Subject: Electric air taxi for our regional shuttle

We run shuttle flights between city pads and two regional airports, and we want our own electric passenger aircraft that takes off and lands vertically. Our workshop will assemble and maintain it. We plan for 50 aircraft a year.

Each one carries a pilot and five passengers, 480 kg in all with bags. It must cruise for 0.85 h on one charge, at 200 km/h or more, which covers our longest leg of 150 km. Passengers are carried over built-up areas, so the loss of any one motor, battery pack or power cable must still leave enough lift for a controlled landing.

The pads are fixed. A stand is 16 m wide and 12 m long, and the aircraft has to stay inside it in every position of its moving parts. The hangar doors are 6 m high. The pads are rated for 3,000 kg at take-off. The chargers deliver 800 V direct current and chilled coolant through one connector. Stands reach 35 °C in summer, and we don't want to wait for batteries to cool by themselves.

Many of our passengers are elderly. The step from the ground into the cabin should be no more than 650 mm, through a door on either side. Our mechanics need to reach motors, control actuators and batteries without cutting anything open.

We are aiming at a production cost of EUR 1.5 million per aircraft, including batteries. Tooling has to pay for itself at 50 a year. We have no preference for processes or suppliers. Please tell us plainly where a target isn't met, or can only be settled by testing.

# The design

**What has to be lifted**

I budget 2,020 kg empty, so with 480 kg aboard the aircraft weighs 2,500 kg, or 24.5 kN. The hard case is hovering with a motor gone. A dead rotor unbalances the aircraft, so its opposite number has to be throttled back too. With four rotors that leaves half the lift. With eight it leaves six.

Eight fixed lifting rotors plus a pusher would be simplest, but all eight are then dead weight in cruise. Eight tilting rotors would need eight tilt drives. I take four tilting rotors with variable pitch, and four fixed ones that work only near the ground. The tilting ones are 3.05 m across and the lifting ones 2.5 m. Each gives 3.5 kN in the hover, 28 kN together.

Ideal hover power is T^1.5/√(2ρA). With an efficiency of 0.77 that is 64 kW for a tilting rotor and 77 kW for a lifting one. At 1,100 and 1,600 rpm the torques are about 560 and 460 N m, so one direct-drive motor, rated 560 N m and 900 at peak, serves all eight places. The cost aim decides this: 400 identical motors a year instead of two smaller series. At top speed I expect 4.9 and 4.7 kN, so the weakest six give 2 × 4.9 + 4 × 4.7 = 28.6 kN.

**Where rotors and batteries go**

A high wing carries the front tilting rotors on booms. Their tips pass 2,150 − 1,525 = 625 mm above the ground in cruise position, which a low wing wouldn't allow. The rear pair sits on pods at the tips of a V-tail. The lifting rotors stand at the ends of two beams under the outer wing.

Batteries under the floor would raise the step, so the floor stays low and the packs go elsewhere: two behind the cabin and one in each inner boom. Each has four 200 V modules of 47 Ah. Four packs hold 4 × 800 × 47 = 150 kWh. Cruise at 160 kW for 0.85 h takes 136 kWh.

Every motor has two windings, each with its own inverter channel and cable, one from each of two junction boxes. If one side is lost, the other channel carries 77,000/800 = 96 A in the hover, about 110 A with losses, against its rating of 120 A. A nearly empty pack's lower voltage can use up that 8 %, so the channels must be sized anew with the larger packs. The coolant from the charger chills the packs through the charge port.

**Tilting a rotor**

The front rotor's axis lies 135 mm below its pivot, so full thrust makes 4.9 × 0.135 = 0.66 kN m about it. An actuator directly on the pivot would sit between the arms and widen the boom. I set it 430 mm behind and join it by a 145 mm crank, a coupler and a 170 mm horn radius. Over the 100° range the crank needs at most about 0.85 of the tilt torque, or 560 N m. The actuator gives 1,800 N m and has a brake. Air loads on the rotor during transition come on top and must be measured.

A tail pod carries its own actuator and turns on a steel tube, 50 mm with an 8 mm wall, fixed in two ribs. With the rotor upright at full thrust, 4.9 kN acts 271 mm from the outer rib's pin. At that section, less the 12 mm pin hole, the stress is 1.33 kN m/6,260 mm³ = 212 MPa, against a yield point of at least 650 MPa for quenched and tempered 42CrMo4. Stress peaks at the hole's edge, though, and fatigue there must be worked out before release.

The tilting blades need 40° of pitch to serve both hover and cruise. A 25 kN screw slides a grooved spool that moves a pin 15 mm off each blade's axis. At the ends of the range that gives 25 × 15 × cos 20° = 352 N m for the five blades. The lifting propellers have one job, so their pitch is fixed.

**Carrying the lift into the cabin**

Each lift beam is an 80 × 130 × 4 mm box of aluminium 7075. Its front rotor hangs 2,730 mm ahead of the nearest bolt: 4.7 × 2.73 = 12.8 kN m, or about 230 MPa.

The wing meets the fuselage at four 20 mm fitted bolts, in pairs 220 mm apart. Peeled shims fill 0.5 mm at each lug, so bonded structures needn't match to hundredths. The front rotors pull far ahead of this short base. That puts about 66 kN on a front bolt in the hover before the weight of booms and packs relieves it, and 66,000/(8 × 20) = 412 MPa of bearing pressure on the rib's lug, or 575 MPa at full thrust. It is one of the harder-worked joints: the fatigue of its lugs, and their bending by bolts in single shear, are still to be calculated.

**Skins at fifty a year**

Hand lay-up and an autoclave would give the lightest shells, but the labour repeats on every aircraft. The price aim points to heated matched moulds and a phenolic thermoset, bakelite, for skins and blades. Only the lift booms' shells are white melamine, and the spars of wing and tail carbon fibre. The moulds ask for shells split at their seams, with about 1° of draft there. Fuselage skins are 2.5 mm thick and wing skins 2 mm, with two stiffening blades moulded into the upper ones.

The floors and most frames and ribs are laser-cut phenolic laminate. Many ribs serve both sides turned over. Where bolts concentrate load I use 7075 plate with reamed holes. Motor stators and magnet rings, inverters, actuators, bearings, batteries, wheels, seats and glazing are bought.

The limit of phenolic shows at the wing root. Hover thrust gives 7 × 4.8 + 3.5 × 2.07 = 40.8 kN m. Spar caps of about 1,100 mm², 214 mm apart, see 173 MPa alone, and in phenolic would still see nearly 60 MPa if the skins took two thirds. Pressed phenolic offers roughly 50. The tail's skins end at the fuselage, so its caps carry 3.5 × 2.73 = 9.6 kN m alone there, at about 80 MPa.

All four spars are therefore carbon fibre in epoxy, pressed in the same kind of mould, with most fibres along the caps. Carbon is so much stiffer that the skins hardly help. At full thrust the wing root gets 9.4 × 4.8 + 4.9 × 2.07 = 55.3 kN m, or 235 MPa, and about 350 with a safety factor of 1.5. I reckon with 400, which pressed samples must confirm. An outer glass ply, and sealant round the bolts, must keep aluminium and steel from corroding against the carbon; neither is in the model yet. Gusts in cruise may load the spars harder, and are still to be worked out for the final mass.

**Building and reaching it**

Frames, keels and floors are bonded first. Seats, avionics and bay packs follow while the sides are open, then the landing gear's legs and the wing, and only then the fuselage shells. Wheels, tail, doors, booms and pods come last. Orange power cables run along the spars, with signal looms beside them, and bend at each tilt pivot.

The bay packs come down through a belly hatch. The pack's case is 1,300 mm long, but vent and plug at its ends bring it to 1,350, so an opening of 1,315 mm would be 35 mm short. It is 1,358 mm long. The landing gear lies just ahead, so the opening reaches aft to the bay's rear frame, and the packs sit close to that frame. Cowls split into halves that come off past the motor, and each control servo has its own hatch.

**Check against the brief**

- Lift-off with 480 kg: missed as it stands. The thrust is there, and the wing's carbon spars bear it in the hover. But the phenolic blades aren't yet shown to hold, nor are the tail spars in the middle of their V, where the bent caps press on the web. These are the first things to work out.
- One motor, pack or cable lost: missed for the same reason. The expected thrust is enough at 2,500 kg, 28.6 kN against 24.5 kN, or 28.6 × 288/308 = 26.7 kN at 35 °C, but the landing needs the same blades and tail spars and, with a pack lost late in the flight, the larger packs below. Top thrust, which has only 9 % to spare in that heat, and motor heating, on one winding and at top thrust's 780 N m, above the rated 560, are to be tested.
- 0.85 h of cruise: missed with a reserve; the power is to be tested. At the estimated 160 kW the energy suffices, but only 14 kWh remain for take-off and landing, about 1.2 minutes of hover at some 700 kW with losses, so there is no useful reserve. That is the main operating weakness. The packs must grow to cover a landing with one of them lost and the reserve that flight rules ask, at 38 kg per 9.4 kWh. They need taller modules of more ampere-hours, and deeper booms, since a fifth module in series would exceed 800 V and the bay has no length to spare.
- 200 km/h and 150 km: to be tested. At that speed 0.85 h gives 170 km.
- Stand: met, 14.52 of 16 m wide and about 10.1 of 12 m long over all tilt positions.
- Hangar door: met, 5.2 of 6 m at the worst tilt angle.
- 3,000 kg: open, with the present packs as with larger ones, until the parts are weighed. The 2,500 kg budget would meet it. Pressed skins, and some 12 kg more for carbon in the spars, may raise the empty mass to an estimated 2,310 kg. That gives 2,790 kg, just 7 % inside the limit, and leaves only 210 kg for larger packs, 52 kWh or less than 20 minutes of cruise, since the mass raises its power, and cuts the six-rotor margin to under 5 %. At 35 °C it is gone, 26.7 kN against 27.4 kN, or against 29.4 kN at the full 3,000 kg. The lifting motors already give 119 of their 125 kW at top speed, so all eight rotors, their motors and inverters must be made stronger for the final mass with the new packs, which loads beams and spar harder.
- Step and doors: met, about 560 mm over the sill and its seal, or 615 mm with the nose strut fully out, of 650 mm allowed, with a door on each side. Six seats take the pilot and five passengers.
- Charger: open. One port takes current and coolant, but lithium-ion packs of 800 V nominal need about 800 × 4.2/3.6 = 930 V to fill. The buyer must say whether the chargers reach that; if not, the modules need fewer cells in series and more ampere-hours.
- 35 °C stands: to be tested. I expect packs chilled to 20 °C to finish a flight near 45 °C.
- Access: met for motors, actuators and batteries. Tilt actuators lie behind screwed boom shells and pod cones, pitch actuators under the spinners. A boom pack needs the boom shells off, which are only screwed on. The bay packs leave through the belly hatch, with 4 mm to spare at each end if the bought vent and plug keep their estimated sizes, once the cables and hoses below them are unplugged.
- EUR 1.5 million: not costed, nor is the tooling's payback at 50 a year; both need suppliers' prices. The common motor, pressed skins and flat-cut frames serve it.

**Not yet fit to lift people**

The model that follows still has the small packs and the present rotors and drives. Both hold up its release for flight, and so do the open checks of the blades, the middle of the tail spars, the tail pods' tubes, the wing's lugs and the gust loads. Nobody flies in it before the tests of carbon samples, thrust, motor heating and tilt loads are passed, and no passenger before those of cruise and cooling.

design.py (build123d, millimetres) builds the pieces and their assembly, and ends with product, the parts list, where each made piece names the folder of its shop programs. Its other words: bodies: what moves as one, the first standing still; joins: how the copies of a body hold; joints: a tree, each at 0 in the pose drawn; loops: pins that close a linkage; cables: drawn only; order: each copy with the way it comes from, and how far; show: about six seconds of the product at work; bends: pressed aside as the other moves; carries: the load of its use; yearly: how many are made in a year; spec: the ratings, loads, sizes and flows of such a product; drives: what moves each axis; tools: tool points with their payload; balances: it walks, flies, swims or balances. Part 1 of 6:

FILE: design.py
"""The nose points to -y, the left wing to +x."""

import math
from bisect import bisect
from collections import defaultdict, namedtuple
from contextlib import contextmanager
from functools import cache

from build123d import *


# ---- Airframe -------------------------------------------------------------------------------------------------------
SKIN, WING_SKIN, PANE = 2.5, 2.0, 5.0  # walls
TIGHT, SEAT, SLIP = 0.05, 0.014, 0.04  # on the diameter: interference of a press fit and of a ball bearing, play of a sliding or bonded fit
BOND = 0.1  # bond line
SHIM = 0.5  # play on each side of a fork, filled by a laminated shim that is peeled to fit
WASHER = {5: (5.3, 15, 1), 6: (6.4, 18, 1.6), 8: (8.4, 24, 2), 12: (13, 37, 3), 16: (17, 50, 3), 20: (21, 60, 4)}  # ISO 7093: bore, outside, thickness
CLEAT, CLEAT_WALL, CLEAT_BOLT, CLEAT_PITCH, CLEAT_END = 40, 4, 25, 54, 14  # the angles that are bonded and bolted into the corner between two plates
SHEET, SHEET_R, FLANGE, FLANGE_BOLT = 1.5, 4, 25, 15  # folded shear webs
RIDGE = math.tan(math.radians(1))  # draft at the seam of two half shells

# Hulls: y, half width, keel, crown, height of the widest line, fullness above and below it
FUSELAGE = (
    (-3712, 0, 890, 890, 890, 2.2, 2.2), (-3650, 215, 775, 960, 890, 2.3, 2.3), (-3500, 385, 635, 1095, 900, 2.5, 2.6),
    (-3250, 545, 500, 1310, 920, 2.8, 2.9), (-2900, 680, 400, 1555, 960, 3.1, 3.2), (-2330, 795, 340, 1820, 1000, 3.4, 3.4),
    (-1700, 835, 325, 1990, 1030, 3.2, 3.5), (-1000, 840, 325, 2130, 1050, 3.0, 3.5), (-200, 810, 335, 2232, 1080, 3.0, 3.4),
    (600, 720, 375, 2225, 1180, 3.0, 3.2), (1300, 590, 610, 2170, 1380, 2.8, 2.7), (2000, 460, 930, 2100, 1550, 2.6, 2.4),
    (2800, 345, 1260, 2030, 1670, 2.4, 2.3), (3700, 265, 1470, 1975, 1730, 2.3, 2.3), (4600, 215, 1535, 1945, 1740, 2.2, 2.2),
    (5050, 160, 1590, 1895, 1742, 2.1, 2.1), (5290, 0, 1745, 1745, 1745, 2.0, 2.0))
CHIN = (
    (-3645, 0, 790, 790, 790, 2, 2), (-3590, 100, 540, 820, 790, 2, 2.2), (-3440, 165, 402, 840, 790, 2, 2.6),
    (-3200, 160, 385, 840, 790, 2, 2.6), (-2950, 125, 402, 830, 790, 2, 2.4), (-2700, 0, 790, 790, 790, 2, 2))
BOOM = (
    (-3313, 216, 1934, 2366, 2150, 2, 2), (-3150, 238, 1900, 2396, 2150, 2.3, 2.3), (-2950, 251, 1878, 2414, 2150, 2.5, 2.6),
    (-2550, 260, 1860, 2420, 2150, 2.6, 2.8), (-2100, 254, 1860, 2395, 2140, 2.7, 2.9), (-1400, 242, 1870, 2330, 2110, 2.8, 2.9),
    (-700, 218, 1888, 2262, 2075, 2.8, 2.8), (-250, 175, 1925, 2212, 2065, 2.5, 2.5), (330, 0, 2060, 2060, 2060, 2, 2))
LIFT_BOOM_END = (  # from the boom's middle; the front end mirrors the rear
    (1170, 122, 1810, 2065, 1935, 2.6, 2.6), (1570, 132, 1812, 2082, 1942, 2.7, 2.6), (1970, 178, 1816, 2140, 1962, 3.0, 2.6),
    (2270, 236, 1822, 2205, 1985, 3.5, 2.6), (2480, 252, 1830, 2222, 1995, 3.6, 2.6), (2670, 218, 1850, 2190, 2000, 3.4, 2.5),
    (2785, 140, 1895, 2115, 2000, 2.6, 2.3), (2855, 0, 1995, 1995, 1995, 2, 2))
LIFT_BOOM = (*((-y, *row) for y, *row in LIFT_BOOM_END[::-1]), *LIFT_BOOM_END)
STATION = 300  # step between the hulls' sections, besides those that round their ends

# Openings as seen from the side: y, z, corner radius
NOSE_SEAM, TAIL_SEAM = -2090, 2050  # where the fuselage is split between its moulds
LAP, LAP_ROOT, LAP_WALL, STRAP = 40, 15, 2 * SKIN + BOND, 50  # the cabin's joggles under nose and tail cone, and the straps inside the long seams
STRAPS = ((-3385, 440, -1), (2000, 5000, -1), (-2350, -805, 1), (1085, 4080, 1))  # from, to, belly or roof
CENTRE_POST = 22  # half its width
WINDSCREEN = ((-3800, 985), (-2410, 985, 130), (-2375, 1950), (-3800, 1950))
CHIN_WINDOW = ((-3345, 905, 50), (-3290, 690, 70), (-2720, 610, 110), (-2550, 885, 40))
REAR_WINDOW = ((-440, 830, 90), (500, 880, 220), (500, 1690, 160), (-440, 1690, 90))
DOORWAY = ((-2300, 555, 150), (-620, 535, 180), (-620, 1725, 110), (-2300, 1725, 200))
DOOR_WINDOW = ((-2160, 980, 110), (-760, 980, 110), (-760, 1590, 90), (-2160, 1590, 140))
PANE_LAP, DOOR_GAP, DOOR_RIM, DOOR_RIM_WALL = 16, 5, 60, 12
SEAL_LAP, SEAL_LIP = 10, 7.5  # the door seal's width on the skin and in the gap, where the door squeezes it by a third
SADDLE = (-800, 1080)  # the wing fairing's ends
GEAR_SLOT = ((444, 200), (596, 200), (596, 436, 20), (444, 436, 20))
NOSE_SLOT = ((-10, 35), (-3475, -3405), (300, 668))  # x, y, z
PITOT_X, PITOT_Z, PITOT_TIP = 320, 825, -3870
PITOT_SLOT = ((-3590, PITOT_Z - 13, 12), (-3500, PITOT_Z - 13, 12), (-3500, PITOT_Z + 13, 12), (-3590, PITOT_Z + 13, 12))
PORT_Y, PORT_Z, PORT_D, AERIAL_AT = 2250, 1420, 110, (150, 1020)
BELLY_HATCH, SERVO_HATCH, HATCH_LAP, RIVET_NUT = (280, 640, 1998), ((-200, -28), (-215, 45)), 30, (6.9, 10, 1, 12)

# Doors
HINGE_X, HINGE_Z, HINGE_YS, DOOR_OPEN = 797, 1700, (-1750, -1000), 95
KNUCKLE, KNUCKLE_R, KNUCKLE_PLAY, HINGE_BOW = 12, 13, 0.3, 34
STRUT_FOOT, STRUT_HEAD, STRUT_Y, STRUT_EYE, DOOR_EYE = (720, 1515), (765, 1105), -2275, 10.6, 10  # x, z with the door shut
DOOR_EYE_Y = STRUT_Y + STRUT_EYE / 2 + WASHER[6][2]
STRIKER, FRONT_STRIKER = (770, 880), (740, 880)
LATCH_CUT = ((-800, STRIKER[1] - 25, 12), (-700, STRIKER[1] - 25, 12), (-700, STRIKER[1] + 25, 12), (-800, STRIKER[1] + 25, 12))

# Frames, by their aft faces, and what runs between them
FRAME, PANEL, FORMER = 6, 4, 12
NOSE_FRAME_Y, COCKPIT_BEAM_Y, FRONT_POST_Y, REAR_POST_Y, CABIN_WALL_Y, BAY_FRAME_Y, CONE_FRAME_Y = -3393, -2880, -2320, -584, 606, 2006, 3000
FRAME_RING, FRAME_SILL, FRAME_TOP, ROOF_BAR, WALL_TOP, PLAY = 75, 560, 1945, 155, 1997, 0.1  # the cabin wall is sealed to the wing above it
KEEL_X, KEEL_W, KEEL_H, KEEL_WALL, FLOOR_Z = 290, 60, 100, 4, 540
KEEL_Y = (COCKPIT_BEAM_Y - 12, CABIN_WALL_Y + 6)
RAIL_X, RAIL, RAIL_WALL, SILL_X, FLOOR_BEAM_YS, FLOOR_BEAM = 490, (30, 40), 3, 660, (-1885, -1450, -1015, -230, 150), 700
RAIL_Y = (KEEL_Y[0], FLOOR_BEAM_YS[-1] + 6)
CONSOLE_X, DASH_Y, CONSOLE_TABS = 50, -2960, ((700, 900), (470, 530))
ROOF_BEAM_X, ROOF_BEAM, LUG, LUG_R, LUG_YS, LUG_BOLT_Z = 400, 12, 8, 40, (-140, 80), 1885
ROOT_RIB_X, ROOF_Z, SPLICE, SPLICE_BOLT = ROOF_BEAM_X - SHIM - LUG, FRAME_TOP - ROOF_BAR, 465, 60
LONGERON, LONGERON_Z = 30, 1572
SEAT_YS, SEAT_BOLTS, SEAT_X, SEAT_FOOT, SEAT_NUT = (-2150, -1150, -50), (-120, 120), (KEEL_X + RAIL_X) / 2, 8, (10.9, 16, 1.5, 19)

# Wing: x, leading edge, trailing edge, thickness
WING_Z, CREST, CAMBER, BLUNT = 2050, 0.4, 0.62, 3  # the aerofoil
WING = ((0, -680, 960, 240), (975, -680, 960, 240), (2000, -620, 660, 210), (2800, -620, 660, 210), (6850, -430, 460, 120))
WING_TIP = ((6850, -430, 460, 120), (6980, -400, 454, 110), (7100, -320, 448, 90), (7190, -190, 443, 64), (7250, 20, 440, 32))
WING_JOINT, WING_END = WING[1][0], WING[-1][0]
FRONT_WEB, REAR_WEB, WEB, CAP, FRONT_CAP, REAR_CAP = -280, 200, 4, 8, 80, 60
RIB_XS = (973, 1640, 3350, 4200, 6000, 6820)
STRINGER_YS, STRINGER, STRINGER_END = (-100, 30), 37, 5100  # blades moulded inside the upper skins, which keep them from buckling
AILERON_X, AILERON_RISE, HINGE_OFFSET, SURFACE_GAP = (5570, 6740), 9, 55, 3
WING_DUCT, RIB_DUCT, LAMP_AT = (-360, 2070), 90, (200, WING_Z + 4)  # where cables run ahead of the front spar and through the ribs, and the tip lamp

# Tail: it rises straight, and levels out through an elbow at the pod
TAIL_ROOT_Z, TAIL_ELBOW, TAIL_END = 1700, (2340, 2540), 2680
TAIL_ROOT, TAIL_TIP = (3900, 5050, 165), (3490, 4320, 132)  # leading edge, trailing edge, thickness
TAIL_WEBS = ((4090, 3610), (4602, 4040))  # front and rear spar, at root and tip
TAIL_CENTRE, TAIL_RIB_XS, SPINDLE_RIB_XS, SPINDLE_RIB = 280, (750, 1400, 2050), (2546, 2654), 20
RUDDER_X = (560, 2180)

# ---- Rotor stations -------------------------------------------------------------------------------------------------
BOOM_X, PIVOT_Y, PIVOT_Z, PIVOT_DROP, PIVOT_BACK = 2470, -3020, 2285, 135, 290
POD_X, POD_Y, POD_Z, POD_BACK = 2935, 3750, 3520, 540
LIFT_X, LIFT_Y, LIFT_REACH = 5200, -390, 2480
TILT_RANGE, PITCH_RANGE, BLADES = 100, 40, 5
CHEEK_R, COWL_GAP, COWL_SKIRT = 134, 6, ((190, -200), (340, -450))  # the split between boom and cowl, from the pivot
CHEEK_SEAM, SEAM = -2660, (3, 0.8)  # the seam behind the cheeks; its width and depth
POD_COWL = ((216, 3), (232, -130), (242, -320), (246, -POD_BACK))  # radius, z
POD_CONE = ((246, -POD_BACK), (241, -780), (226, -1030), (190, -1300), (125, -1580), (70, -1700), (0, -1745))
POD_OPENING = 62
SPINNER = ((208.6, 100), (208.2, 125), (201, 215), (176, 330), (128, 445), (66, 535), (0, 572))
ROTOR_ANGLES = ((52, 70, (-6, 90)), (97, 10, (-47, 90)))  # left and right: wing rotor, tail rotor, and the two lift propellers
LIFT_BEAM_W, LIFT_BEAM_H, LIFT_BEAM_WALL, LIFT_BEAM_TOP, LIFT_BEAM_END = 80, 130, 4, 1980, 105
SLEEVE_D = 18  # the sleeves that keep the hanger bolts from crushing the beam
LIFT_FRAME_YS, LIFT_TOP, LIFT_DUCT = (1000, 1820), 2160, (80, 1940)
LIFT_CHEEK, LIFT_CHEEK_YS, LIFT_BOLTS, LIFT_BOLT_DROP, LIFT_SCREWS = 16, (72, 262), (135, 240), 45, (88, 112, 160, 228)  # from the motor's axis
DOUBLER = (44, 60, 12)  # spreads a screw's pull on the wall of a box section

# Blades: radius, chord, thickness, pitch, sweep, droop
BLADE = ((214, 150, 76, 30, 0, 0), (270, 205, 60, 30, 0, 0), (350, 240, 44, 29, 0, 0), (450, 242, 33, 27, 0, 0), (700, 208, 23, 21, 0, 0),
         (1000, 168, 16, 15, 0, 0), (1300, 130, 12, 11, 0, 0), (1420, 114, 10, 10, 4, 2), (1485, 84, 8, 9, 36, 12), (1525, 36, 5, 9, 84, 26))
BLADE_SET, BLADE_SKIN, SURFACE_SKIN, BLADE_CORE = 20, 3.5, 1.6, (222, 1290)
BLADE_CAMBER, BLADE_EDGE, CORE_EDGE, CORE_NOSE = 0.55, 0.8, 4, 8
BLADE_CUFF, BLADE_WEB, BLADE_WEB_END, ROOT_PINS, ROOT_PIN = 9, 4, 1100, (255, 315), (10, 90)  # the spar: a cuff pinned to the shank, then a web between the skins
LIFT_BLADE = ((90, 230, 50, 0, 0, 0), (170, 240, 46, 3, 0, 0), (280, 250, 38, 15, 0, -4), (420, 242, 30, 21, 0, -16), (700, 205, 22, 19, 0, -52),
              (1000, 155, 14, 15, 0, -104), (1150, 122, 11, 13, 6, -130), (1215, 88, 8, 12, 26, -143), (1250, 40, 5, 12, 56, -150))
LIFT_CORE, LIFT_DOME, LIFT_BLADE_Z = (96, 1000), (172, 46), 252
LIFT_FLANGE, LIFT_PILOT, LIFT_PCD, LIFT_BOSS = 196, 120, 160, 28  # six bolts clamp a propeller to its hub, through solid bosses
# In the hover each rotor lifts 3.5 kN, at 1100 and 1600 rpm. At top speed they lift 4.9 and 4.7 kN for 106 and 119 kW, so that six of the eight carry 2,500 kg
TILT_RPM, HOVER_PITCH, LIFT_RPM = 1300, -4, 1850

# ---- Motor, from its plate's front face along the thrust; all ---------------------------------------------
MOTOR_PLATE, MOTOR_PLATE_D, MOTOR_PILOT, MOTOR_FLANGE, MOTOR_PCD, COWL_BAND = 12, 420, 110, 14, 142, 431
BEARING_Z, BEARING_T, SEAL_Z, RESOLVER_Z = (-24, 46), 21.75, 70, -60  # taper roller bearings 30210, seal 70 x 90 x 10
STATOR_D, STATOR_WEB, STATOR_TOP, AIR_GAP, ROTOR_D, LEAD_HOLE = 384, 8, 88, 1.5, 420, (0, -118)
DISC_Z, DISC, DISC_D, DISC_PCD, HUB_PILOT, HUB_PCD = 100, 12, 412, 368, 60, 88
INVERTER, INVERTER_DROP, INVERTER_BOLTS, INVERTER_FOOT, COOLER_BOLT = (160, 100, 230), 142, (70, 40), 8, 70
INVERTER_SIDE_X, INVERTER_SIDE_ZS, LIFT_INVERTER = 50, (-40, -190), 245

# ---- Pitch hub, in the same frame; all --------------------------------------------------------------------
HUB_Z, HUB_TOP, HUB_FLAT, HUB_FLOOR, BLADE_Z, LID, LID_PCD = DISC_Z + DISC, 232, 105, 12, 172, 12, 200
RETAINER, RETAINER_D, RETAINER_BOLT, SHANK_END = (75, 125), 80, 37, 62
PITCH_CRANK, PITCH_PIN, PITCH_FINE, SPOOL, PITCH_ACTUATOR_PCD = 15, 10, 5, 13, 72  # the blades stand 5 degrees off their fine stop
PIN_ANGLE, SPOOL_FILLET = PITCH_FINE - PITCH_RANGE / 2, 0.5
SPOOL_Z = BLADE_Z + PITCH_CRANK * math.sin(math.radians(PIN_ANGLE))

# ---- Tilt drive, from the pivot: aft, up, outward; all ----------------------------------------------------
SIDE_X, SIDE_PLATE, POD_PLATE = 130, 6, 12
ARM_X, ARM, POD_HORN, COUPLER, LINK_PLAY, LINK_PIN, LINK_SHANK = 92, 16, 30, 12, 0.2, 20, 16
HORN_R, HORN_ANGLE, CRANK_R, CRANK_AT, CRANK_HEX, COUPLER_LENGTH = 170, -40, 145, (430, -10), 55, 430
CRANK_BOSS, HEX_PLAY, SET_SCREW = 48, 0.14, 20
COUPLER_X = ARM_X - LINK_PLAY - COUPLER
CRANK_X = COUPLER_X - LINK_PLAY - ARM
ACTUATOR_LENGTH, ACTUATOR_PCD, HOUSING_PCD, HOUSING_PILOT = 190, 140, 106, 90
PIVOT_BEARING = (50, 80, 16)  # ball bearings 6010
BASE, BASE_BOLTS = 115, (-99, -33, 33, 99)  # the edge that a motor plate is screwed to
SHELL_SCREWS, COWL_FORMER_SCREW = (-45, 0, 45), 19  # degrees round a former
BOOM_BOLTS, BOOM_FORMER_YS, BOOM_TONGUE, BOOM_TENON = ((-880, 2010), (-880, 2110), (-720, 2060)), (-2420, -1100), (1998, 2150), (2020, 2120)
WEB_TOP, FRONT_WEB_SPAN, REAR_WEB_SPAN, REAR_WEB_BOLTS = 97, (60, 690), (-850, -295), (-660, -330)  # the webs that close a boom's plates to a box; the rear ones in the aircraft's y
SPINDLE_D, SPINDLE_WALL, COLLAR, POD_FORMER_AT, POD_TAB, COWL_FORMER_AT = PIVOT_BEARING[0], 8, 20, 600, 30, -300
COLLAR_X = SIDE_X + POD_PLATE + PIVOT_BEARING[2]
SPINDLE_X, SPINDLE_DUCT = (SPINDLE_RIB_XS[0] - 4, POD_X + COLLAR_X + COLLAR + 2), -46

# ---- Battery packs and avionics; all ---------------------------------------------------------------------
PACK, PACK_WALL, PACK_END, MODULE, MODULES, PACK_BOLT = (2 * SIDE_X, 300, 1300), 2.5, 12, 300, 4, 90
MODULE_PLAY, PACK_PLAY, PACK_PAD, PACK_SQUEEZE, PACK_STRIP = 1.5, 0.2, 4, 1, (40, 2.2)  # pads and sponge strips take up the case's tolerances
PACK_PLUG, VENT_OUT, VENT_HOSE, VENT_TURN, BAY_VENT = 52, 20, 32, 30, (62, 760)
BOOM_PACK, BAY_PACK_Y, BAY_PACK_ZS, RAIL_TAB = (-2330, 2085), 680, (1160, 1480), (1250, 1400)
COMPUTER, COMPUTER_XS, COMPUTER_Z, COMPUTER_LID, COMPUTER_SCREWS = (150, 110, 30), (-190, 0, 190), 1730, 2, (68, 48)
BOARD, BOARD_Z, BOARD_SCREWS, BOARD_PLUG, GLAND_Z, COMPUTER_DUCT_Z = (110, 70, 1.6), 10, (50, 30), (21, -28), 20, 1615
JUNCTION, JUNCTION_AT, CONVERTER, CONVERTER_AT = (200, 260, 120), (370, 1330), (200, 160, 80), (370, 950)
NAVIGATOR, NAVIGATOR_AT, AIR_DATA, AIR_DATA_AT = (120, 160, 60), (560, 1130), (100, 70, 45), (200, 680)
DASH, DASH_TAB, DISPLAY, DISPLAY_AT, STOP_Z, STOP_GUARD = (470, 800, 1080), (850, 950), (320, 200, 30), (275, 950), 1020, 1.5
STICKS, STICK, STICK_FOOT = ((0, -2500), (395, -2530)), (120, 120, 200), 8
CABIN_DUCT, KEEL_DUCT, TAIL_DUCT, DUCT_D = (300, 1885), (0, 480), (0, 1885), 70  # x, z

# ---- Landing gear ---------------------------------------------------------------------------------------------------
TYRE_D, TYRE_W, RIM_D, WHEEL_W, AXLE_D = 350, 126, 127, 110, 31.75  # 5.00-5 wheels on 1 1/4 inch axles
NOSE_TYRE = (290, 114)  # 11 x 4.00-5
AXLE_Z, NOSE_AXLE_Z = TYRE_D / 2, NOSE_TYRE[0] / 2
TRACK, GEAR_Y, BOW_Z, BOW_D, BOW_WALL, BOW_FLAT, BOW_ANGLE, BOW_R, BOW_END = 2740, 520, 385, 80, 12, 340, 18, 400, 1275
CLAMP, CLAMP_BOLT, AXLE_BOLT, AXLE_SOCKET, BRAKE_PCD = 40, 56, 45, (56.8, 93), 102
SWIVEL_Y, TRAIL, SWIVEL_RANGE = -3440, 30, 60
SWIVEL_ZS, SWIVEL_BLOCK, SWIVEL_BOLT, STEM_D = (660, 860), 24, 36, 40
OLEO_D, OLEO_END, OLEO_ROD, OLEO_HEAD, OLEO_LUG, OLEO_STROKE = 60, 425, 50, (580, 600), 15, (-75, 55)  # the stroke from the standing pose, out and in
FORK, FORK_X, FORK_Z, FORK_R, FORK_W, FORK_END = 20, 78, 310, 40, 76, 38


# ---- Drawing aids ---------------------------------------------------------------------------------------------------
Drilled = namedtuple("Drilled", "at along d depth kind", defaults=("clear",))  # kind: clear, ream, seat (reamed, blind), tap, gland (fine thread) or blind (tapped)
Turned = namedtuple("Turned", "outside inside grooves threads", defaults=((), (), ()))  # steps are (d, from, to[, d at the end])
Moulding = namedtuple("Moulding", "body room far")  # outer body, the room that the core forms, all that lies beyond the parting
Cleated = namedtuple("Cleated", "x thickness sides z count")  # a plate that stands along y, the sides of it that carry cleats, their height, and the bolts in each foot
PITCH = {3: 0.5, 4: 0.7, 5: 0.8, 6: 1.0, 8: 1.25, 10: 1.5, 12: 1.75, 16: 2.0, 20: 2.5}
EDGE = 0.6  # lead-in on turned edges
UP, DOWN, FORE, AFT, LEFT, RIGHT = (0, 0, 1), (0, 0, -1), (0, -1, 0), (0, 1, 0), (1, 0, 0), (-1, 0, 0)


def polar(r, degrees, about=(0, 0)):
    return about[0] + r * math.cos(math.radians(degrees)), about[1] + r * math.sin(math.radians(degrees))


def ring(d, count, start=0, about=(0, 0)):
    return [polar(d / 2, start + 360 * k / count, about) for k in range(count)]


def corners(x, y):
    return [(x, y), (-x, y), (-x, -y), (x, -y)]


def between(a, b, t):
    return a + (b - a) * t


def steps(a, b, count):
    return [between(a, b, k / (count - 1)) for k in range(count)]


def across(y):
    """The plane of a frame whose aft face lies at y; its x and y are the aircraft's x and z."""
    return Plane((0, y, 0), x_dir=LEFT, z_dir=FORE)


def along(x, y=0, z=0):
    """The plane of a rib or side plate; its x and y are the aircraft's y and z."""
    return Plane((x, y, z), x_dir=AFT, z_dir=LEFT)


def outline(points):
    """A polygon; a point's third number rounds its corner, and a list of points is a curve of arcs through them."""
    runs = []
    for before, p, after in zip((points[-1], *points), points, (*points[1:], points[0])):
        if isinstance(p, list):
            for a, b, c in zip(*([Vector(q) for q in p[k::2]] for k in range(3))):
                runs.append(Edge.make_three_point_arc(a, b, c) if (b - a).cross((c - a).normalized()).length > 0.02 else Edge.make_line(a, c))
        elif len(p) == 2:
            runs.append(Vector(p))
        else:
            at, a, b = Vector(p[:2]), before[-1] if isinstance(before, list) else before, after[0] if isinstance(after, list) else after
            u, v = (Vector(a[:2]) - at).normalized(), (Vector(b[:2]) - at).normalized()
            half = math.acos(u.dot(v)) / 2
            leg = p[2] / math.tan(half)
            runs.append(Edge.make_three_point_arc(at + u * leg, at + (u + v).normalized() * (p[2] / math.sin(half) - p[2]), at + v * leg))
    ends = [(r, r) if isinstance(r, Vector) else (r @ 0, r @ 1) for r in runs]
    edges = []
    for run, (_, a), (b, _) in zip(runs, ends, ends[1:] + ends[:1]):
        edges += [run] * isinstance(run, Edge) + ([Edge.make_line(a, b)] if (b - a).length > 1e-6 else [])
    face = Face(Wire(edges))
    return face if face.normal_at().Z > 0 else -face


def lobes(circles):
    """The outline of a belt laid anticlockwise round circles (x, y, r); r is 0 at a corner and negative in a hollow."""
    normals, edges = [], []
    for (x0, y0, r0), (x1, y1, r1) in zip(circles, circles[1:] + circles[:1]):
        normals.append(math.degrees(math.atan2(y1 - y0, x1 - x0) - math.acos((r0 - r1) / math.hypot(x1 - x0, y1 - y0))))
    for k, (x, y, r) in enumerate(circles):
        a, b, (x1, y1, r1) = normals[k - 1], normals[k], circles[(k + 1) % len(circles)]
        if r:
            turn = (b - a) % 360 if r > 0 else -((a - b) % 360)
            edges.append(Edge.make_three_point_arc(*(polar(r, a + turn * t, (x, y)) for t in (0, 0.5, 1))))
        edges.append(Edge.make_line(polar(r, b, (x, y)), polar(r1, b, (x1, y1))))
    return Face(Wire(edges))


def oblong(x0, x1, y0, y1, r=0):
    return outline([(x, y, r) if r else (x, y) for x, y in ((x0, y0), (x1, y0), (x1, y1), (x0, y1))])


def disc(d, at=(0, 0)):
    return Face(Wire.make_circle(d / 2, Plane((*at, 0))))


def grown(face, by):
    return Face(face.outer_wire().offset_2d(by, Kind.INTERSECTION))


def prism(face, plane, start, end):
    return Solid.extrude(plane.offset(start) * face, plane.z_dir * (end - start))


def block(x=(-9000, 9000), y=(-9000, 9000), z=(-500, 5000)):
    return Solid.make_box(x[1] - x[0], y[1] - y[0], z[1] - z[0], Plane((x[0], y[0], z[0])))


def rod(d, start, end, plane=Plane.XY):
    return Solid.make_cylinder(d / 2, end - start, plane.offset(start))


def one(shape):
    """The solids of a boolean's result, as one shape."""
    solids = [s for part in (shape if isinstance(shape, list) else [shape]) for s in part.solids()]
    return solids[0] if len(solids) == 1 else Compound(solids)


def less(shape, *tools):
    for tool in tools:
        shape = one(shape.cut(tool))
    return shape


def plus(shape, *tools):
    for tool in tools:
        shape = one(shape.fuse(tool))
    return shape


def within(shape, tool):
    return one(shape.intersect(tool))


def for_pin(d):
    """The reamer for a hardened dowel pin that must stay in."""
    return d - (0.03 if d > 8 else 0.02)


def into(body, start, way, d, depth):
    """A hole square to a body's skin, where a ray from outside first meets it."""
    at, normal = body.find_intersection_points(Axis(start, way))[0]
    return Drilled(tuple(at), tuple(normal * math.copysign(1, normal.dot(Vector(way)))), d, depth)


def on_side(way, holes):
    """The holes of a left-hand piece, mirrored for the right where way is -1."""
    return [h._replace(at=(way * h.at[0], *h.at[1:]), along=(way * h.along[0], *h.along[1:])) for h in holes]


def pilot_depth(hole):
    return hole.depth + 3 * PITCH[hole.d]


def drill(holes):
    """Cuts the holes in the part that is being built. Threads stand at their major diameter."""
    tools = []
    for h in holes:
        r, core = h.d / 2, (h.d - PITCH.get(h.d, 0)) / 2
        floor = [(r, h.depth), (0, h.depth)]
        if h.kind == "blind":
            floor = [(r, h.depth), (core, h.depth), (core, pilot_depth(h)), (0, pilot_depth(h) + 0.6 * core)]
        elif h.kind == "seat":
            floor = [(r, h.depth), (r - 0.1, h.depth), (r - 0.1, h.depth + 0.5), (0, h.depth + 0.5 + 0.6 * (r - 0.1))]
        tools.append(Plane(h.at, z_dir=h.along) * Solid.revolve(Plane.XZ * outline([(0, -3), (r, -3), *floor]), 360, Axis.Z))
    add(tools, mode=Mode.SUBTRACT)


def through(points, top, d, depth, kind="clear"):
    return [Drilled((x, y, top), DOWN, d, depth, kind) for x, y in points]


def contour(rows, inside=False):
    """The (r, z) points of a stepped diameter, with a lead-in on each outer corner."""
    sharp = [p for d, z0, z1, *end in rows for p in ((d / 2, z0), ((end or [d])[0] / 2, z1))]
    way, out = -1 if inside else 1, []
    for k, (r, z) in enumerate(sharp):
        other = sharp[k + 1 if k % 2 else k - 1][0] if 0 < k < len(sharp) - 1 else r - way * 9
        step = way * (r - other)
        edge = EDGE if step > 2 * EDGE else step
        points = [(r - way * edge, z), (r, z + edge)] if k % 2 == 0 else [(r, z - edge), (r - way * edge, z)]
        out += points if step > EDGE else [(r, z)]
    return [p for p, q in zip(out, [(0, 0), *out]) if math.dist(p, q) > 1e-6]


def half_section(piece):
    """Half the section of a turned piece, in the XZ plane."""
    outer = contour(piece.outside)
    inner = contour(piece.inside, True) if piece.inside else [(0, outer[0][1]), (0, outer[-1][1])]
    face = outline(outer + inner[::-1])
    for d, z0, z1 in piece.grooves:
        face = face.cut(oblong(d / 2, 500, z0, z1))
    return Plane.XZ * face.face()


def turned(piece, holes=(), flats=None):
    with BuildPart() as part:
        revolve(half_section(piece), Axis.Z)
        if flats:
            add([block(sorted((way * flats[0] / 2, way * 100)), z=flats[1:]) for way in (1, -1)], mode=Mode.SUBTRACT)
        if holes:
            drill(holes)
    return part.part


def plate(face, thickness, cutouts=(), holes=()):
    with BuildPart() as part:
        with BuildSketch():
            add(face)
            if cutouts:
                add(list(cutouts), mode=Mode.SUBTRACT)
        extrude(amount=thickness)
        if holes:
            drill(holes)
    return part.part


def moulded(form, holes=()):
    with BuildPart() as part:
        add(form.body)
        add(form.room, mode=Mode.SUBTRACT)
        if form.far is not None:
            add(form.far, mode=Mode.SUBTRACT)
        if holes:
            drill(holes)
    return part.part


def folded(width, length, holes=(), windows=(), ends=None):
    """A sheet on z = 0 with a flange turned up along each side; with ends (the widths that the side and end flanges keep), along all four."""
    def trough(across_flanges, long):
        half, bend = across_flanges / 2, SHEET_R + SHEET
        section = outline([(-half, FLANGE), (-half, 0, bend), (half, 0, bend), (half, FLANGE),
                           (half - SHEET, FLANGE), (half - SHEET, SHEET, SHEET_R), (SHEET - half, SHEET, SHEET_R), (SHEET - half, FLANGE)])
        return prism(section, Plane.XZ, -long / 2, long / 2)

    with BuildPart() as part:
        add(trough(width, ends[0] if ends else length))
        if ends:
            add(Rot(0, 0, 90) * trough(length, ends[1]))
        add([prism(face, Plane.XY, -1, 2 * SHEET) for face in windows], mode=Mode.SUBTRACT)
        if holes:
            drill(holes)
    return part.part


def cleat_row(z, count):
    return [z + CLEAT_PITCH * (k - (count - 1) / 2) for k in range(count)]


def foot_bolts(*plates):
    """Where (x, z) the cleats of these plates are bolted to the web or frame that they stand on."""
    return [(p.x + (p.thickness + CLEAT_BOLT if side > 0 else -CLEAT_BOLT), z) for p in plates for side in p.sides for z in cleat_row(p.z, p.count)]


def cleat_bolts(cleated, faces):
    """Where (y, z) a plate is bolted to its cleats; faces are the y of each web or frame, and the way that leads off it."""
    return [(y + way * CLEAT_BOLT, z) for y, way in faces for z in cleat_row(cleated.z, cleated.count - 1)]


def both_hands(cleated):
    return [cleated, cleated._replace(x=-cleated.x - cleated.thickness, sides=tuple(-side for side in cleated.sides))]


def other_hand(piece, about=Plane.YZ):
    with BuildPart() as part:
        add(piece)
        mirror(about=about, mode=Mode.REPLACE)
    return part.part


def fair(rows, keys=None):
    """A smooth curve through the rows that never overshoots them, as a function of their first column, or of keys."""
    keys = keys or [r[0] for r in rows]
    rates = [[(v - u) / (k1 - k0) for u, v in zip(a, b)] for a, b, k0, k1 in zip(rows, rows[1:], keys, keys[1:])]
    slopes = [rates[0], *([2 * p * q / (p + q) if p * q > 0 else 0 for p, q in zip(a, b)] for a, b in zip(rates, rates[1:])), rates[-1]]

    def row(key):
        k = min(max(bisect(keys, key) - 1, 0), len(rows) - 2)
        h = keys[k + 1] - keys[k]
        t = (key - keys[k]) / h
        return [(1 + 2 * t) * (1 - t) ** 2 * a + t * (1 - t) ** 2 * h * p + t * t * (3 - 2 * t) * b + t * t * (t - 1) * h * q
                for a, b, p, q in zip(rows[k], rows[k + 1], slopes[k], slopes[k + 1])]
    return row


def straight(rows, x):
    """The row at x on straight lines between the rows."""
    k = min(max(bisect([r[0] for r in rows], x) - 1, 0), len(rows) - 2)
    return [between(a, b, (x - rows[k][0]) / (rows[k + 1][0] - rows[k][0])) for a, b in zip(rows[k], rows[k + 1])]


@cache
def hull(rows, wall=0.0, half=True):
    """A body along y, or its half on +x; with a wall, the room inside it."""
    pointed = rows[0][1] == 0
    length = (rows[-1][0] - rows[0][0]) / (2 if pointed else 1)
    centre = rows[-1][0] - length
    row = fair(rows, [math.asin(max(-1, min(1, (r[0] - centre) / length))) for r in rows])

    def point(angle, turn):
        _, w, keel, crown, mid, above, below = row(angle)
        u, v = abs(math.sin(turn)), math.cos(turn)
        n, high = (above, crown - mid) if v > 0 else (below, mid - keel)
        size = (u ** n + abs(v) ** n) ** (-1 / n)
        return Vector(w * u * size, centre + length * math.sin(angle), mid + (high - RIDGE * w * u * size) * v * size)

    sections, tip, stations = [], 0.04 if length < 1000 else 0.02, 24 + round((rows[-1][0] - rows[0][0]) / STATION)
    for k, angle in enumerate(steps(tip - math.pi / 2 if pointed else 0, math.pi / 2 - tip, stations)):
        points = []
        for turn in steps(1e-3, math.pi - 1e-3, 15):
            p = point(angle, turn)
            points.append(p - (point(angle + 1e-4, turn) - p).cross(point(angle, turn + 1e-4) - point(angle, turn - 1e-4)).normalized() * -wall)
        if k in (0, stations - 1):
            y = sum(p.Y for p in points) / len(points) if k or pointed else rows[0][0]
            points = [Vector(p.X, y, p.Z) for p in points]
        for end in (0, -1):
            points[end] = Vector(-0.5 if wall > 0 and half else 0, points[end].Y, points[end].Z)
        ways = [Vector(side, 0, -RIDGE) * (a - b).length for side, a, b in ((1, *points[:2]), (-1, *points[-2:]))]
        curve = Edge.make_spline(points, ways, parameters=list(range(15)), scale=False)
        arcs = [curve.trim(a, b) for a, b in zip(points, points[1:])]
        sections.append(Wire(arcs + ([Edge.make_line(points[-1], points[0])] if half else [arc.mirror(Plane.YZ) for arc in arcs[::-1]])))
    return Solid.make_loft(sections, ruled=True)


def aerofoil(lead, trail, up, down, blunt, wall=0.0, nose=None, stop=1.0):
    """Points (chordwise, height) from the trailing edge over the top, round the nose and back; with a wall, those of the room inside."""
    crest, nose = between(lead, trail, CREST), wall if nose is None else nose
    sides = []
    for high in (up, down):
        side = [(crest - (crest - lead - nose) * math.cos(a), (high - wall) * math.sin(a)) for a in steps(0, math.pi / 2, 7)]
        sides.append(side + [(between(crest, trail, q), blunt + (high - blunt) * (1 - q ** 1.7) - wall) for q in steps(0, stop, 6)[1:]])
    return sides[0][::-1] + [(u, -v) for u, v in sides[1][1:]]


def closed(points):
    curve = Edge.make_spline([Vector(p) for p in points], parameters=list(range(len(points))))
    return Wire([*(curve.trim(a, b) for a, b in zip(points[::2], points[2::2])), Edge.make_line(points[-1], points[0])])


def faceted(sections):
    """A solid of flat facets through polygons that have equally many corners."""
    facets = [facet for a, b in zip(sections, sections[1:]) for k in range(len(a)) for facet in ((a[k - 1], a[k], b[k]), (a[k - 1], b[k], b[k - 1]))]
    return Solid(Shell([Face(Wire.make_polygon(facet)) for facet in (sections[0][::-1], *facets, sections[-1])]))


def skin_lines(room, plane, thickness):
    """Where the room's skin cuts both faces of a plate, as lines in the plate's own x and y."""
    lines = []
    for cut in (plane, plane.offset(thickness)):
        for edge in room.intersect(Face.make_rect(20000, 20000, cut)).edges():
            points = [cut.to_local_coords(edge.position_at(t)) for t in steps(0, 1, 2 + int(edge.length / 6))]
            lines += [(a.X, a.Y, b.X - a.X, b.Y - a.Y) for a, b in zip(points, points[1:])]
    return lines


def touch(lines, start, degrees, gap=BOND):
    """The point a bond line short of where a ray meets the skin."""
    dx, dy = polar(1, degrees)
    reach = []
    for x, y, ex, ey in lines:
        if abs(cross := dx * ey - dy * ex) > 1e-9 and 0 <= ((x - start[0]) * dy - (y - start[1]) * dx) / cross <= 1:
            reach.append(((x - start[0]) * ey - (y - start[1]) * ex) / cross)
    return polar(min(r for r in reach if r > 1) - gap, degrees, start)


@cache
def hull_lines(rows, y, thickness=FRAME, wall=SKIN):
    return skin_lines(hull(rows, wall), across(y), thickness)


def strap_way(y, thickness, way):
    """The notch in a frame's edge for the strap along the belly or the roof."""
    (_, middle), (x, edge) = (touch(hull_lines(FUSELAGE, y, thickness, LAP_WALL), (x, straight(FUSELAGE, y)[4]), 90 * way) for x in (0.5, STRAP / 2 + 1))
    return outline([(-x, edge), (0, middle), (x, edge), (x, edge + 30 * way), (-x, edge + 30 * way)])


def frame_face(rows, y, inset=BOND, thickness=FRAME):
    """The whole section of a hull inside its skin, for a frame whose aft face lies at y."""
    side = [touch(hull_lines(rows, y, thickness), (0, straight(rows, y)[4]), a, inset) for a in steps(-89.5, 89.5, 61 if inset == BOND else 15)]
    face = outline([side, [(-x, z) for x, z in side[::-1]]])
    return face.cut(strap_way(y, thickness, 1), strap_way(y, thickness, -1)).face() if rows is FUSELAGE and inset == BOND else face


# ---- Fuselage skins -------------------------------------------------------------------------------------------------
BEYOND_SEAM = block(x=(-2000, 0))


def opening(points, by=0, start=-10):
    face = outline(points)
    return prism(grown(face, by) if by else face, Plane.YZ, start, 1500)


def drafted(points, by):
    """The same, narrowing outward for the mould's sake; it has its size at the hinge line."""
    return Solid.extrude_taper(along(HINGE_X - 200) * grown(outline(points), by + 200 * RIDGE), (300, 0, 0), math.degrees(RIDGE))


def knuckle(y):
    """A knuckle that stands on the door's rim and reaches out to the hinge line."""
    face = lobes([(HINGE_X, HINGE_Z, KNUCKLE_R), (700, HINGE_Z + KNUCKLE_R + 2, 0), (700, HINGE_Z - KNUCKLE_R - 2, 0)])
    return prism(face, across(y), -KNUCKLE / 2, KNUCKLE / 2)


def hinge_notch(y):
    half = KNUCKLE / 2 + KNUCKLE_PLAY
    return block((0, 1500), (y - half, y + half), (HINGE_Z - KNUCKLE_R - 32, HINGE_Z + 60))


def belly_opening(by=0):
    half, front, rear = BELLY_HATCH
    return prism(oblong(-half - by, half + by, front - by, rear + by, 40 + by), Plane.XY, 0, 1250)


@cache
def nose_shell_form():
    cuts = (opening(WINDSCREEN, start=CENTRE_POST), *map(opening, (CHIN_WINDOW, DOORWAY, PITOT_SLOT)), block(*NOSE_SLOT))
    return Moulding(less(hull(FUSELAGE), block(y=(NOSE_SEAM, 9000)), *cuts), hull(FUSELAGE, SKIN), BEYOND_SEAM)


@cache
def cabin_shell_form():
    """At each end the skin steps in to a joggle, on which the next shell is bonded."""
    def band(seam, way, root):
        return less(block((STRAP / 2 + 2, 1500), sorted((seam - way * root, seam + way * LAP))), opening(DOORWAY, SEAL_LAP + 2))

    seams = ((NOSE_SEAM, -1), (TAIL_SEAM, 1))
    cuts = [*map(opening, (DOORWAY, REAR_WINDOW, GEAR_SLOT)), block(y=SADDLE, z=(WING_Z, 3000)), wing_body((-10, WING_JOINT), -1), belly_opening()]
    body = less(within(hull(FUSELAGE), block(y=(NOSE_SEAM, TAIL_SEAM))), *cuts)
    joggles = [within(hull(FUSELAGE, SKIN + BOND), band(*seam, 0)) for seam in seams]
    return Moulding(plus(body, *joggles), less(hull(FUSELAGE, SKIN), *(less(band(*seam, LAP_ROOT), hull(FUSELAGE, LAP_WALL)) for seam in seams)), BEYOND_SEAM)


@cache
def strap_form(row):
    start, end, way = STRAPS[row]
    level = outline([*((y, straight(FUSELAGE, y)[4]) for y in steps(start - 100, end + 100, 9)), (end + 100, 1400 - way * 1400), (start - 100, 1400 - way * 1400)])
    body = within(hull(FUSELAGE, SKIN + BOND, False), block((-STRAP / 2, STRAP / 2), (start, end)))
    return Moulding(body, hull(FUSELAGE, LAP_WALL, False), prism(level, Plane.YZ, -200, 200))


def tail_cone_form(port=False):
    body = less(hull(FUSELAGE), block(y=(-9000, TAIL_SEAM)), *[rod(PORT_D + BOND, 0, 900, along(0, PORT_Y, PORT_Z))] * port)
    return Moulding(body, hull(FUSELAGE, SKIN), plus(BEYOND_SEAM, tail_well()))


def tail_well():
    """The opening in the tail cone that the tail's spars drop into."""
    return within(plus(tail_body(WING_SKIN / 2, (-20, 600)), tail_side(1)), block((-10, 500), (TAIL_WEBS[0][0] - 3, TAIL_WEBS[1][0] + 3)))


@cache
def door_form():
    notches = [hinge_notch(y) for y in HINGE_YS]
    body = less(within(hull(FUSELAGE), drafted(DOORWAY, -DOOR_GAP)), opening(DOOR_WINDOW), opening(LATCH_CUT), *notches)
    lugs = [knuckle(y + way * (KNUCKLE + KNUCKLE_PLAY)) for y in HINGE_YS for way in (1, -1)]
    eye = prism(lobes([(*STRUT_HEAD, 16), (830, STRUT_HEAD[1] - 32, 0), (830, STRUT_HEAD[1] + 32, 0)]), across(DOOR_EYE_Y), -DOOR_EYE, 0)
    room = less(plus(hull(FUSELAGE, DOOR_RIM_WALL), within(hull(FUSELAGE, SKIN), drafted(DOORWAY, -DOOR_RIM))), eye)
    return Moulding(plus(body, *lugs), room, BEYOND_SEAM)


@cache
def wing_fairing_form():
    body = within(hull(FUSELAGE, 0, False), block(y=SADDLE, z=(WING_Z, 3000)))
    return Moulding(body, hull(FUSELAGE, SKIN, False), plus(block(z=(0, WING_Z)), wing_body((-WING_JOINT, WING_JOINT), -1)))


@cache
def tail_cover_form():
    panel = plus(tail_body(WING_SKIN / 2, (0, 600)), tail_side(-1, 0))
    body = within(hull(FUSELAGE, 0, False), block(y=(TAIL_WEBS[0][0] - 3, TAIL_WEBS[1][0] + 3), z=(TAIL_ROOT_Z, 3000)))
    return Moulding(body, hull(FUSELAGE, SKIN, False), plus(panel, panel.mirror(Plane.YZ)))


@cache
def chin_form():
    stem = rod(OLEO_D + 10, 300, 500, Plane((0, SWIVEL_Y, 0)))
    return Moulding(hull(CHIN), hull(CHIN, SKIN), plus(BEYOND_SEAM, stem, hull(FUSELAGE, -BOND, False)))


@cache
def belly_hatch_form():
    vents = [rod(VENT_HOSE + 2, 0, 1250, Plane((way * BAY_VENT[0], BAY_VENT[1], 0))) for way in (1, -1)]
    body = less(within(hull(FUSELAGE, -RIVET_NUT[2] - SKIN, False), belly_opening(HATCH_LAP)), *vents)
    return Moulding(body, hull(FUSELAGE, -RIVET_NUT[2], False), block(z=(1250, 3000)))


@cache
def belly_holes():
    """The left half of the rivet nuts round the belly hatch."""
    half, front, rear = BELLY_HATCH
    return [into(hull(FUSELAGE), (half + HATCH_LAP / 2, y, 0), UP, RIVET_NUT[0], SKIN + 1) for y in steps(front + 60, rear - 60, 5)]


def hatch_holes(form, holes):
    """A hatch lies on the heads of its rivet nuts."""
    return [Drilled(into(form.body, Vector(h.at) - Vector(h.along) * 20, h.along, 0, 0).at, h.along, 5.5, SKIN + 1) for h in holes]


def belly_hatch_holes():
    return hatch_holes(belly_hatch_form(), belly_holes() + on_side(-1, belly_holes()))


@cache
def aerial_holes():
    return [into(hull(FUSELAGE, 0, False), (way * AERIAL_AT[0], AERIAL_AT[1], 3000), DOWN, 12, SKIN + 1) for way in (1, -1)]


HINGE_REACH = 1.5 * KNUCKLE + KNUCKLE_PLAY
DOOR_HOLES = [*(Drilled((HINGE_X, y - HINGE_REACH, HINGE_Z), AFT, 8.1, 2 * HINGE_REACH) for y in HINGE_YS), Drilled((STRUT_HEAD[0], DOOR_EYE_Y, STRUT_HEAD[1]), AFT, 6.2, DOOR_EYE)]


@cache
def make_nose_shell():
    return moulded(nose_shell_form())


@cache
def make_cabin_shell():
    return moulded(cabin_shell_form(), belly_holes())


def make_seam_strap(row):
    return moulded(strap_form(row))


def make_tail_cone(port=False):
    return moulded(tail_cone_form(port))


@cache
def make_door():
    return moulded(door_form(), DOOR_HOLES)


@cache
def make_pane(points, start=100):
    with BuildPart() as pane:
        add(within(hull(FUSELAGE, SKIN + BOND), opening(points, PANE_LAP, start)))
        add(hull(FUSELAGE, SKIN + BOND + PANE), mode=Mode.SUBTRACT)
    return pane.part


@cache
def make_door_seal():  # its hollow bulb is drawn square
    with BuildPart() as seal:
        add(within(hull(FUSELAGE, SKIN + BOND), opening(DOORWAY, SEAL_LAP)))
        add([hull(FUSELAGE, DOOR_RIM_WALL), opening(DOORWAY, -SEAL_LIP)], mode=Mode.SUBTRACT)
    return seal.part


def make_belly_hatch():
    return moulded(belly_hatch_form(), belly_hatch_holes())


def make_wing_fairing():
    return moulded(wing_fairing_form(), aerial_holes())


def make_tail_cover():
    return moulded(tail_cover_form())


@cache
def make_chin_fairing():
    return moulded(chin_form())


# ---- Wing -----------------------------------------------------------------------------------------------------------
def wing_section(row, wall):
    x, lead, trail, thick = row
    stop = 0.62 if wall > 2 * WING_SKIN else 0.985 if wall > 0 else 1
    return closed([(x, y, WING_Z + z) for y, z in aerofoil(lead, trail - min(wall, 0), thick * CAMBER, thick * (1 - CAMBER), BLUNT, wall, stop=stop)])


@cache
def wing_body(span, wall=0.0):
    kinks = sorted(way * r[0] for r in WING[1:-1] for way in (1, -1) if span[0] + 2 < way * r[0] < span[1] - 2)
    return Solid.make_loft([wing_section((x, *straight(WING, abs(x))[1:]), wall) for x in (span[0], *kinks, span[1])], ruled=True)


def chord_side(side):
    return block(z=(WING_Z, 3000) if side > 0 else (1000, WING_Z))


def lug_slot(x0, x1):
    return block((x0 - 1, x1 + 1), (LUG_YS[0] - LUG_R - 1, LUG_YS[1] + LUG_R + 1))


def skin_room(span, side):
    """The room inside a wing skin; an upper skin's stringers stand into it, and step over the boom ribs."""
    room, reach = wing_body(span, WING_SKIN), (span[0] - 1, min(span[1] + 1, STRINGER_END))
    blades = [prism(outline([(y - 0.8, WING_Z), (y + 0.8, WING_Z), (y + 2.8, WING_Z + 200), (y - 2.8, WING_Z + 200)]), Plane.YZ, *reach) for y in STRINGER_YS * (side > 0)]
    ribs = [block((x - 1, x + LUG + 1), z=(0, BOOM_TONGUE[1] + 1)) for x in BOOM_RIB_XS]
    return less(room, *(less(blade, wing_body((reach[0] - 1, reach[1] + 1), STRINGER), *ribs) for blade in blades))


@cache
def nose_strap_form(span):
    """The strap inside the seam of the leading edge."""
    nose = prism(outline([(-300, WING_Z - 22), (-300, WING_Z + 22), (-800, WING_Z + 31), (-800, WING_Z - 31)]), Plane.YZ, -9000, 9000)
    return Moulding(wing_body(span, WING_SKIN + BOND), wing_body((span[0] - 1, span[1] + 1), 2 * WING_SKIN + BOND), less(block(), nose))


@cache
def centre_skin_form(side):
    cuts = [lug_slot(*sorted((way * ROOT_RIB_X, way * (ROOT_RIB_X + LUG)))) for way in (1, -1)]
    cuts += [prism(oblong(-340, 340, *span, 30), Plane.XY, 1000, 3000) for span in ((-460, -310), (RIB_DUCT - 40, RIB_DUCT + 40))]
    return Moulding(less(wing_body((-WING_JOINT, WING_JOINT)), *cuts * (side < 0)), skin_room((-WING_JOINT - 1, WING_JOINT + 1), side), chord_side(-side))


@cache
def outer_skin_form(side):
    aileron_bay = block((AILERON_X[0] - SURFACE_GAP, AILERON_X[1] + SURFACE_GAP), (REAR_WEB + HINGE_OFFSET - 20, 2000))
    cuts = [block((BOOM_X - SIDE_X - 2, BOOM_X + SIDE_X + 2), (-2000, -400))]
    if side < 0:
        cuts += [lug_slot(x, x + FRAME) for x in HANGER_XS] + [prism(oblong(LIFT_X - 100, LIFT_X + 100, -400, -300, 25), Plane.XY, 1000, 3000), *servo_cuts(aileron)]
    return Moulding(less(wing_body((WING_JOINT, WING_END)), *cuts), skin_room((WING_JOINT - 1, WING_END + 1), side), plus(chord_side(-side), aileron_bay))


@cache
def wing_tip_form():
    row, end = fair(WING_TIP), WING_TIP[-1][0]
    body = Solid.make_loft([wing_section(row(x), 0) for x in steps(WING_END, end, 13)], ruled=True)
    room = Solid.make_loft([closed([(x, y, WING_Z + z) for y, z in aerofoil(lead, trail, thick * CAMBER, thick * (1 - CAMBER), BLUNT, 2.4, 9, 1 - 30 / (trail - lead))])
                            for x, lead, trail, thick in map(row, steps(WING_END - 1, end - 3, 13))], ruled=True)
    return Moulding(body, plus(room, rod(10, end - 10, end + 10, along(0, *LAMP_AT))), block(x=(0, WING_END)))


@cache
def wing_spar_form(front):
    web, way, cap = (FRONT_WEB, 1, FRONT_CAP) if front else (REAR_WEB, -1, REAR_CAP)
    body = within(wing_body((2 - WING_END, WING_END - 2), WING_SKIN + BOND), block(y=sorted((web, web + way * cap))))
    room = within(wing_body((-WING_END, WING_END), WING_SKIN + CAP), block(y=sorted((web + way * WEB, web + way * (cap + 5)))))
    high = BOOM_TONGUE if front else BOOM_TENON
    slots = [block((x - BOND, x + LUG + BOND), sorted((web - way, web + way * (WEB + 1))), (high[0] - 3 * BOND, high[1] + 3 * BOND)) for x in BOOM_RIB_XS]
    return Moulding(body, plus(room, *slots), block(y=sorted((web + way * cap, way * 3000))))


HANGER_XS = (LIFT_X - LIFT_BEAM_W / 2 - SHIM - FRAME, LIFT_X + LIFT_BEAM_W / 2 + SHIM)
BOOM_RIB_XS = [way * BOOM_X + x for way in (1, -1) for x in (SHIM - SIDE_X, SIDE_X - SHIM - LUG)]
NOSE_STRAPS = ((SIDE_X + 4 - BOOM_X, BOOM_X - SIDE_X - 4), (BOOM_X + SIDE_X + 4, WING_END - 2))
SPAR_FACES = ((FRONT_WEB + WEB, 1), (REAR_WEB - WEB, -1))
ROOT_CLEATS = both_hands(Cleated(ROOT_RIB_X, LUG, (1, -1), WING_Z + 26, 3))
BOOM_CLEATS = [Cleated(x, LUG, (side, -side), WING_Z + 20, 3) for x, side in zip(BOOM_RIB_XS, (-1, 1) * 2)]
HANGER_CLEATS = [cleated for x, side in zip(HANGER_XS, (-1, 1)) for cleated in both_hands(Cleated(x, FRAME, (side,), WING_Z + 14, 2))]


def wing_spar_holes(front):
    cleats = [Drilled((x, FRONT_WEB if front else REAR_WEB - WEB, z), AFT, 8.5, WEB) for x, z in foot_bolts(*ROOT_CLEATS, *BOOM_CLEATS, *HANGER_CLEATS)]
    return cleats if front else cleats + web_holes(aileron)


def make_centre_skin(side):
    return moulded(centre_skin_form(side))


@cache
def make_outer_skin(side):
    return moulded(outer_skin_form(side), servo_holes(aileron) * (side < 0))


@cache
def make_wing_tip():
    return moulded(wing_tip_form())


def make_wing_spar(front):
    return moulded(wing_spar_form(front), wing_spar_holes(front))


@cache
def make_nose_strap(span):
    return moulded(nose_strap_form(span))


# ---- Tail -----------------------------------------------------------------------------------------------------------
TAIL_RUN = sum(TAIL_ELBOW) / 2
TAIL_SLOPE = (POD_Z - TAIL_ROOT_Z) / TAIL_RUN

def tail_row(x):
    """Leading edge, trailing edge, thickness and height of the chord at x, and what the slope adds to an upright thickness."""
    bent = min(max((x - TAIL_ELBOW[0]) / (TAIL_ELBOW[1] - TAIL_ELBOW[0]), 0), 1)
    run = min(x, TAIL_ELBOW[0]) + (TAIL_RUN - TAIL_ELBOW[0]) * bent * (2 - bent)
    return (*(between(a, b, run / TAIL_RUN) for a, b in zip(TAIL_ROOT, TAIL_TIP)), TAIL_ROOT_Z + TAIL_SLOPE * run, math.hypot(1, TAIL_SLOPE * (1 - bent)))


def tail_section(x, wall):
    lead, trail, thick, z, upright = tail_row(x)
    stop = 0.65 if wall > CAP else 0.985 if wall > 0 else 1
    return closed([(x, y, z + high * upright) for y, high in aerofoil(lead, trail, thick / 2, thick / 2, BLUNT, wall, stop=stop)])


@cache
def tail_body(wall=0.0, span=(0, TAIL_END)):
    keys = span if span[1] < TAIL_ELBOW[0] else (span[0], *steps(*TAIL_ELBOW, 9), span[1])
    return Solid.make_loft([tail_section(x, wall) for x in keys], ruled=True)


def tail_side(side, start=-600):
    """All that lies above or below the left tail panel's chord."""
    chord = [(x, tail_row(x)[3]) for x in (start, *steps(*TAIL_ELBOW, 9), 4000)]
    return prism(outline([*chord, (4000, 2700 + side * 2600), (start, 2700 + side * 2600)]), across(6000), 0, 3500)


def tail_web(front, x):
    root, tip = TAIL_WEBS[0 if front else 1]
    return between(root, tip, min(max((x - TAIL_CENTRE) / (TAIL_ELBOW[1] - 20 - TAIL_CENTRE), 0), 1))


def tail_strip(front, near, far):
    """An upright strip along a tail spar, from near to far inside its web's outer face."""
    way, xs = 1 if front else -1, (-10, TAIL_CENTRE, TAIL_ELBOW[1] - 20, 3000)
    return prism(outline([(x, tail_web(front, x) + way * near) for x in xs] + [(x, tail_web(front, x) + way * far) for x in xs[::-1]]), Plane.XY, 1000, 4500)


@cache
def tail_skin_form(side):
    hinge = rudder(1)
    cut = hinge.place * block((-SURFACE_GAP, hinge.length + SURFACE_GAP), (-24, 900), (-300, 300))
    return Moulding(less(tail_body(), cut, *servo_cuts(rudder) * (side < 0)), tail_body(WING_SKIN, (-1, TAIL_END + 1)), plus(tail_side(-side), hull(FUSELAGE, -1, False)))


@cache
def tail_spar_form(front):
    halves = (within(tail_body(WING_SKIN + BOND, (0, TAIL_END - 2)), tail_strip(front, 0, REAR_CAP)),
              within(tail_body(WING_SKIN + CAP), tail_strip(front, WEB, REAR_CAP + 5)),
              within(tail_strip(front, REAR_CAP, 1500), block(x=(0, 4000))))
    return Moulding(*(plus(half, half.mirror(Plane.YZ)) for half in halves))


@cache
def make_tail_skin(side):
    return moulded(tail_skin_form(side), servo_holes(rudder) * (side < 0))


def make_tail_spar(front):
    return moulded(tail_spar_form(front), () if front else web_holes(rudder))


# ---- Ailerons and ruddervators: x runs outward along the hinge, y aft ----------------------------------
Surface = namedtuple("Surface", "place mount length radii chords web")
TUBE_D, TUBE_WALL, TUBE_OUT = 20, 5, 24
SERVO_BOLTS, BRACKET, BRACKET_GAP, FOOT_BOLT = (-130, -50), 12, 8, 13


def half_thickness(lead, trail, thick, y):
    return BLUNT + (thick / 2 - BLUNT) * (1 - ((y - between(lead, trail, CREST)) / ((trail - lead) * (1 - CREST))) ** 1.7)


def hinge_frame(start, end, aft):
    way = (end - start).normalized()
    return Location(Plane(start, x_dir=way, z_dir=way.cross(Vector(aft))))


def aileron(way):
    y, rows = REAR_WEB + HINGE_OFFSET, [straight(WING, x)[1:] for x in AILERON_X]
    ends, chords = [Vector(way * x, y, WING_Z + AILERON_RISE) for x in AILERON_X], [row[1] - y for row in rows]
    return Surface(hinge_frame(*ends, (0, sum(chords) / 2, -AILERON_RISE)), hinge_frame(*ends, AFT), AILERON_X[1] - AILERON_X[0],
                   [round(half_thickness(*row, y)) for row in rows], chords, WEB)


def rudder(way):
    sweep = (tail_web(False, RUDDER_X[0]) - tail_web(False, RUDDER_X[1])) / (RUDDER_X[1] - RUDDER_X[0])
    rows, slant = [tail_row(x) for x in RUDDER_X], math.hypot(1, sweep)
    ends = [Vector(way * x, tail_web(False, x) + HINGE_OFFSET * slant, row[3]) for x, row in zip(RUDDER_X, rows)]
    place = hinge_frame(*ends, AFT)
    trail = [tuple(Plane(place).to_local_coords(Vector(way * x, row[1], row[3]))) for x, row in zip(RUDDER_X, rows)]
    length = round((ends[1] - ends[0]).length)
    return Surface(place, hinge_frame(*ends, (way * sweep, 1, 0)), length, [round(half_thickness(*row[:3], p.Y)) for row, p in zip(rows, ends)],
                   [round(straight(trail, x)[1]) for x in (0, length)], WEB / slant)


def surface_bolts(surface):
    """The screws' heads inside the spar's web, for the servo and the outer hinge bracket."""
    return [surface.mount * Pos(x, -HINGE_OFFSET - surface.web, z) * Rot(90, 0, 0)
            for x in (*SERVO_BOLTS, surface.length + BRACKET_GAP + BRACKET / 2) for z in (FOOT_BOLT, -FOOT_BOLT)]


def servo_duct(surface):
    return surface.mount * Pos(SERVO_BOLTS[0] - 75, -HINGE_OFFSET - surface.web, 0) * Rot(90, 0, 0)
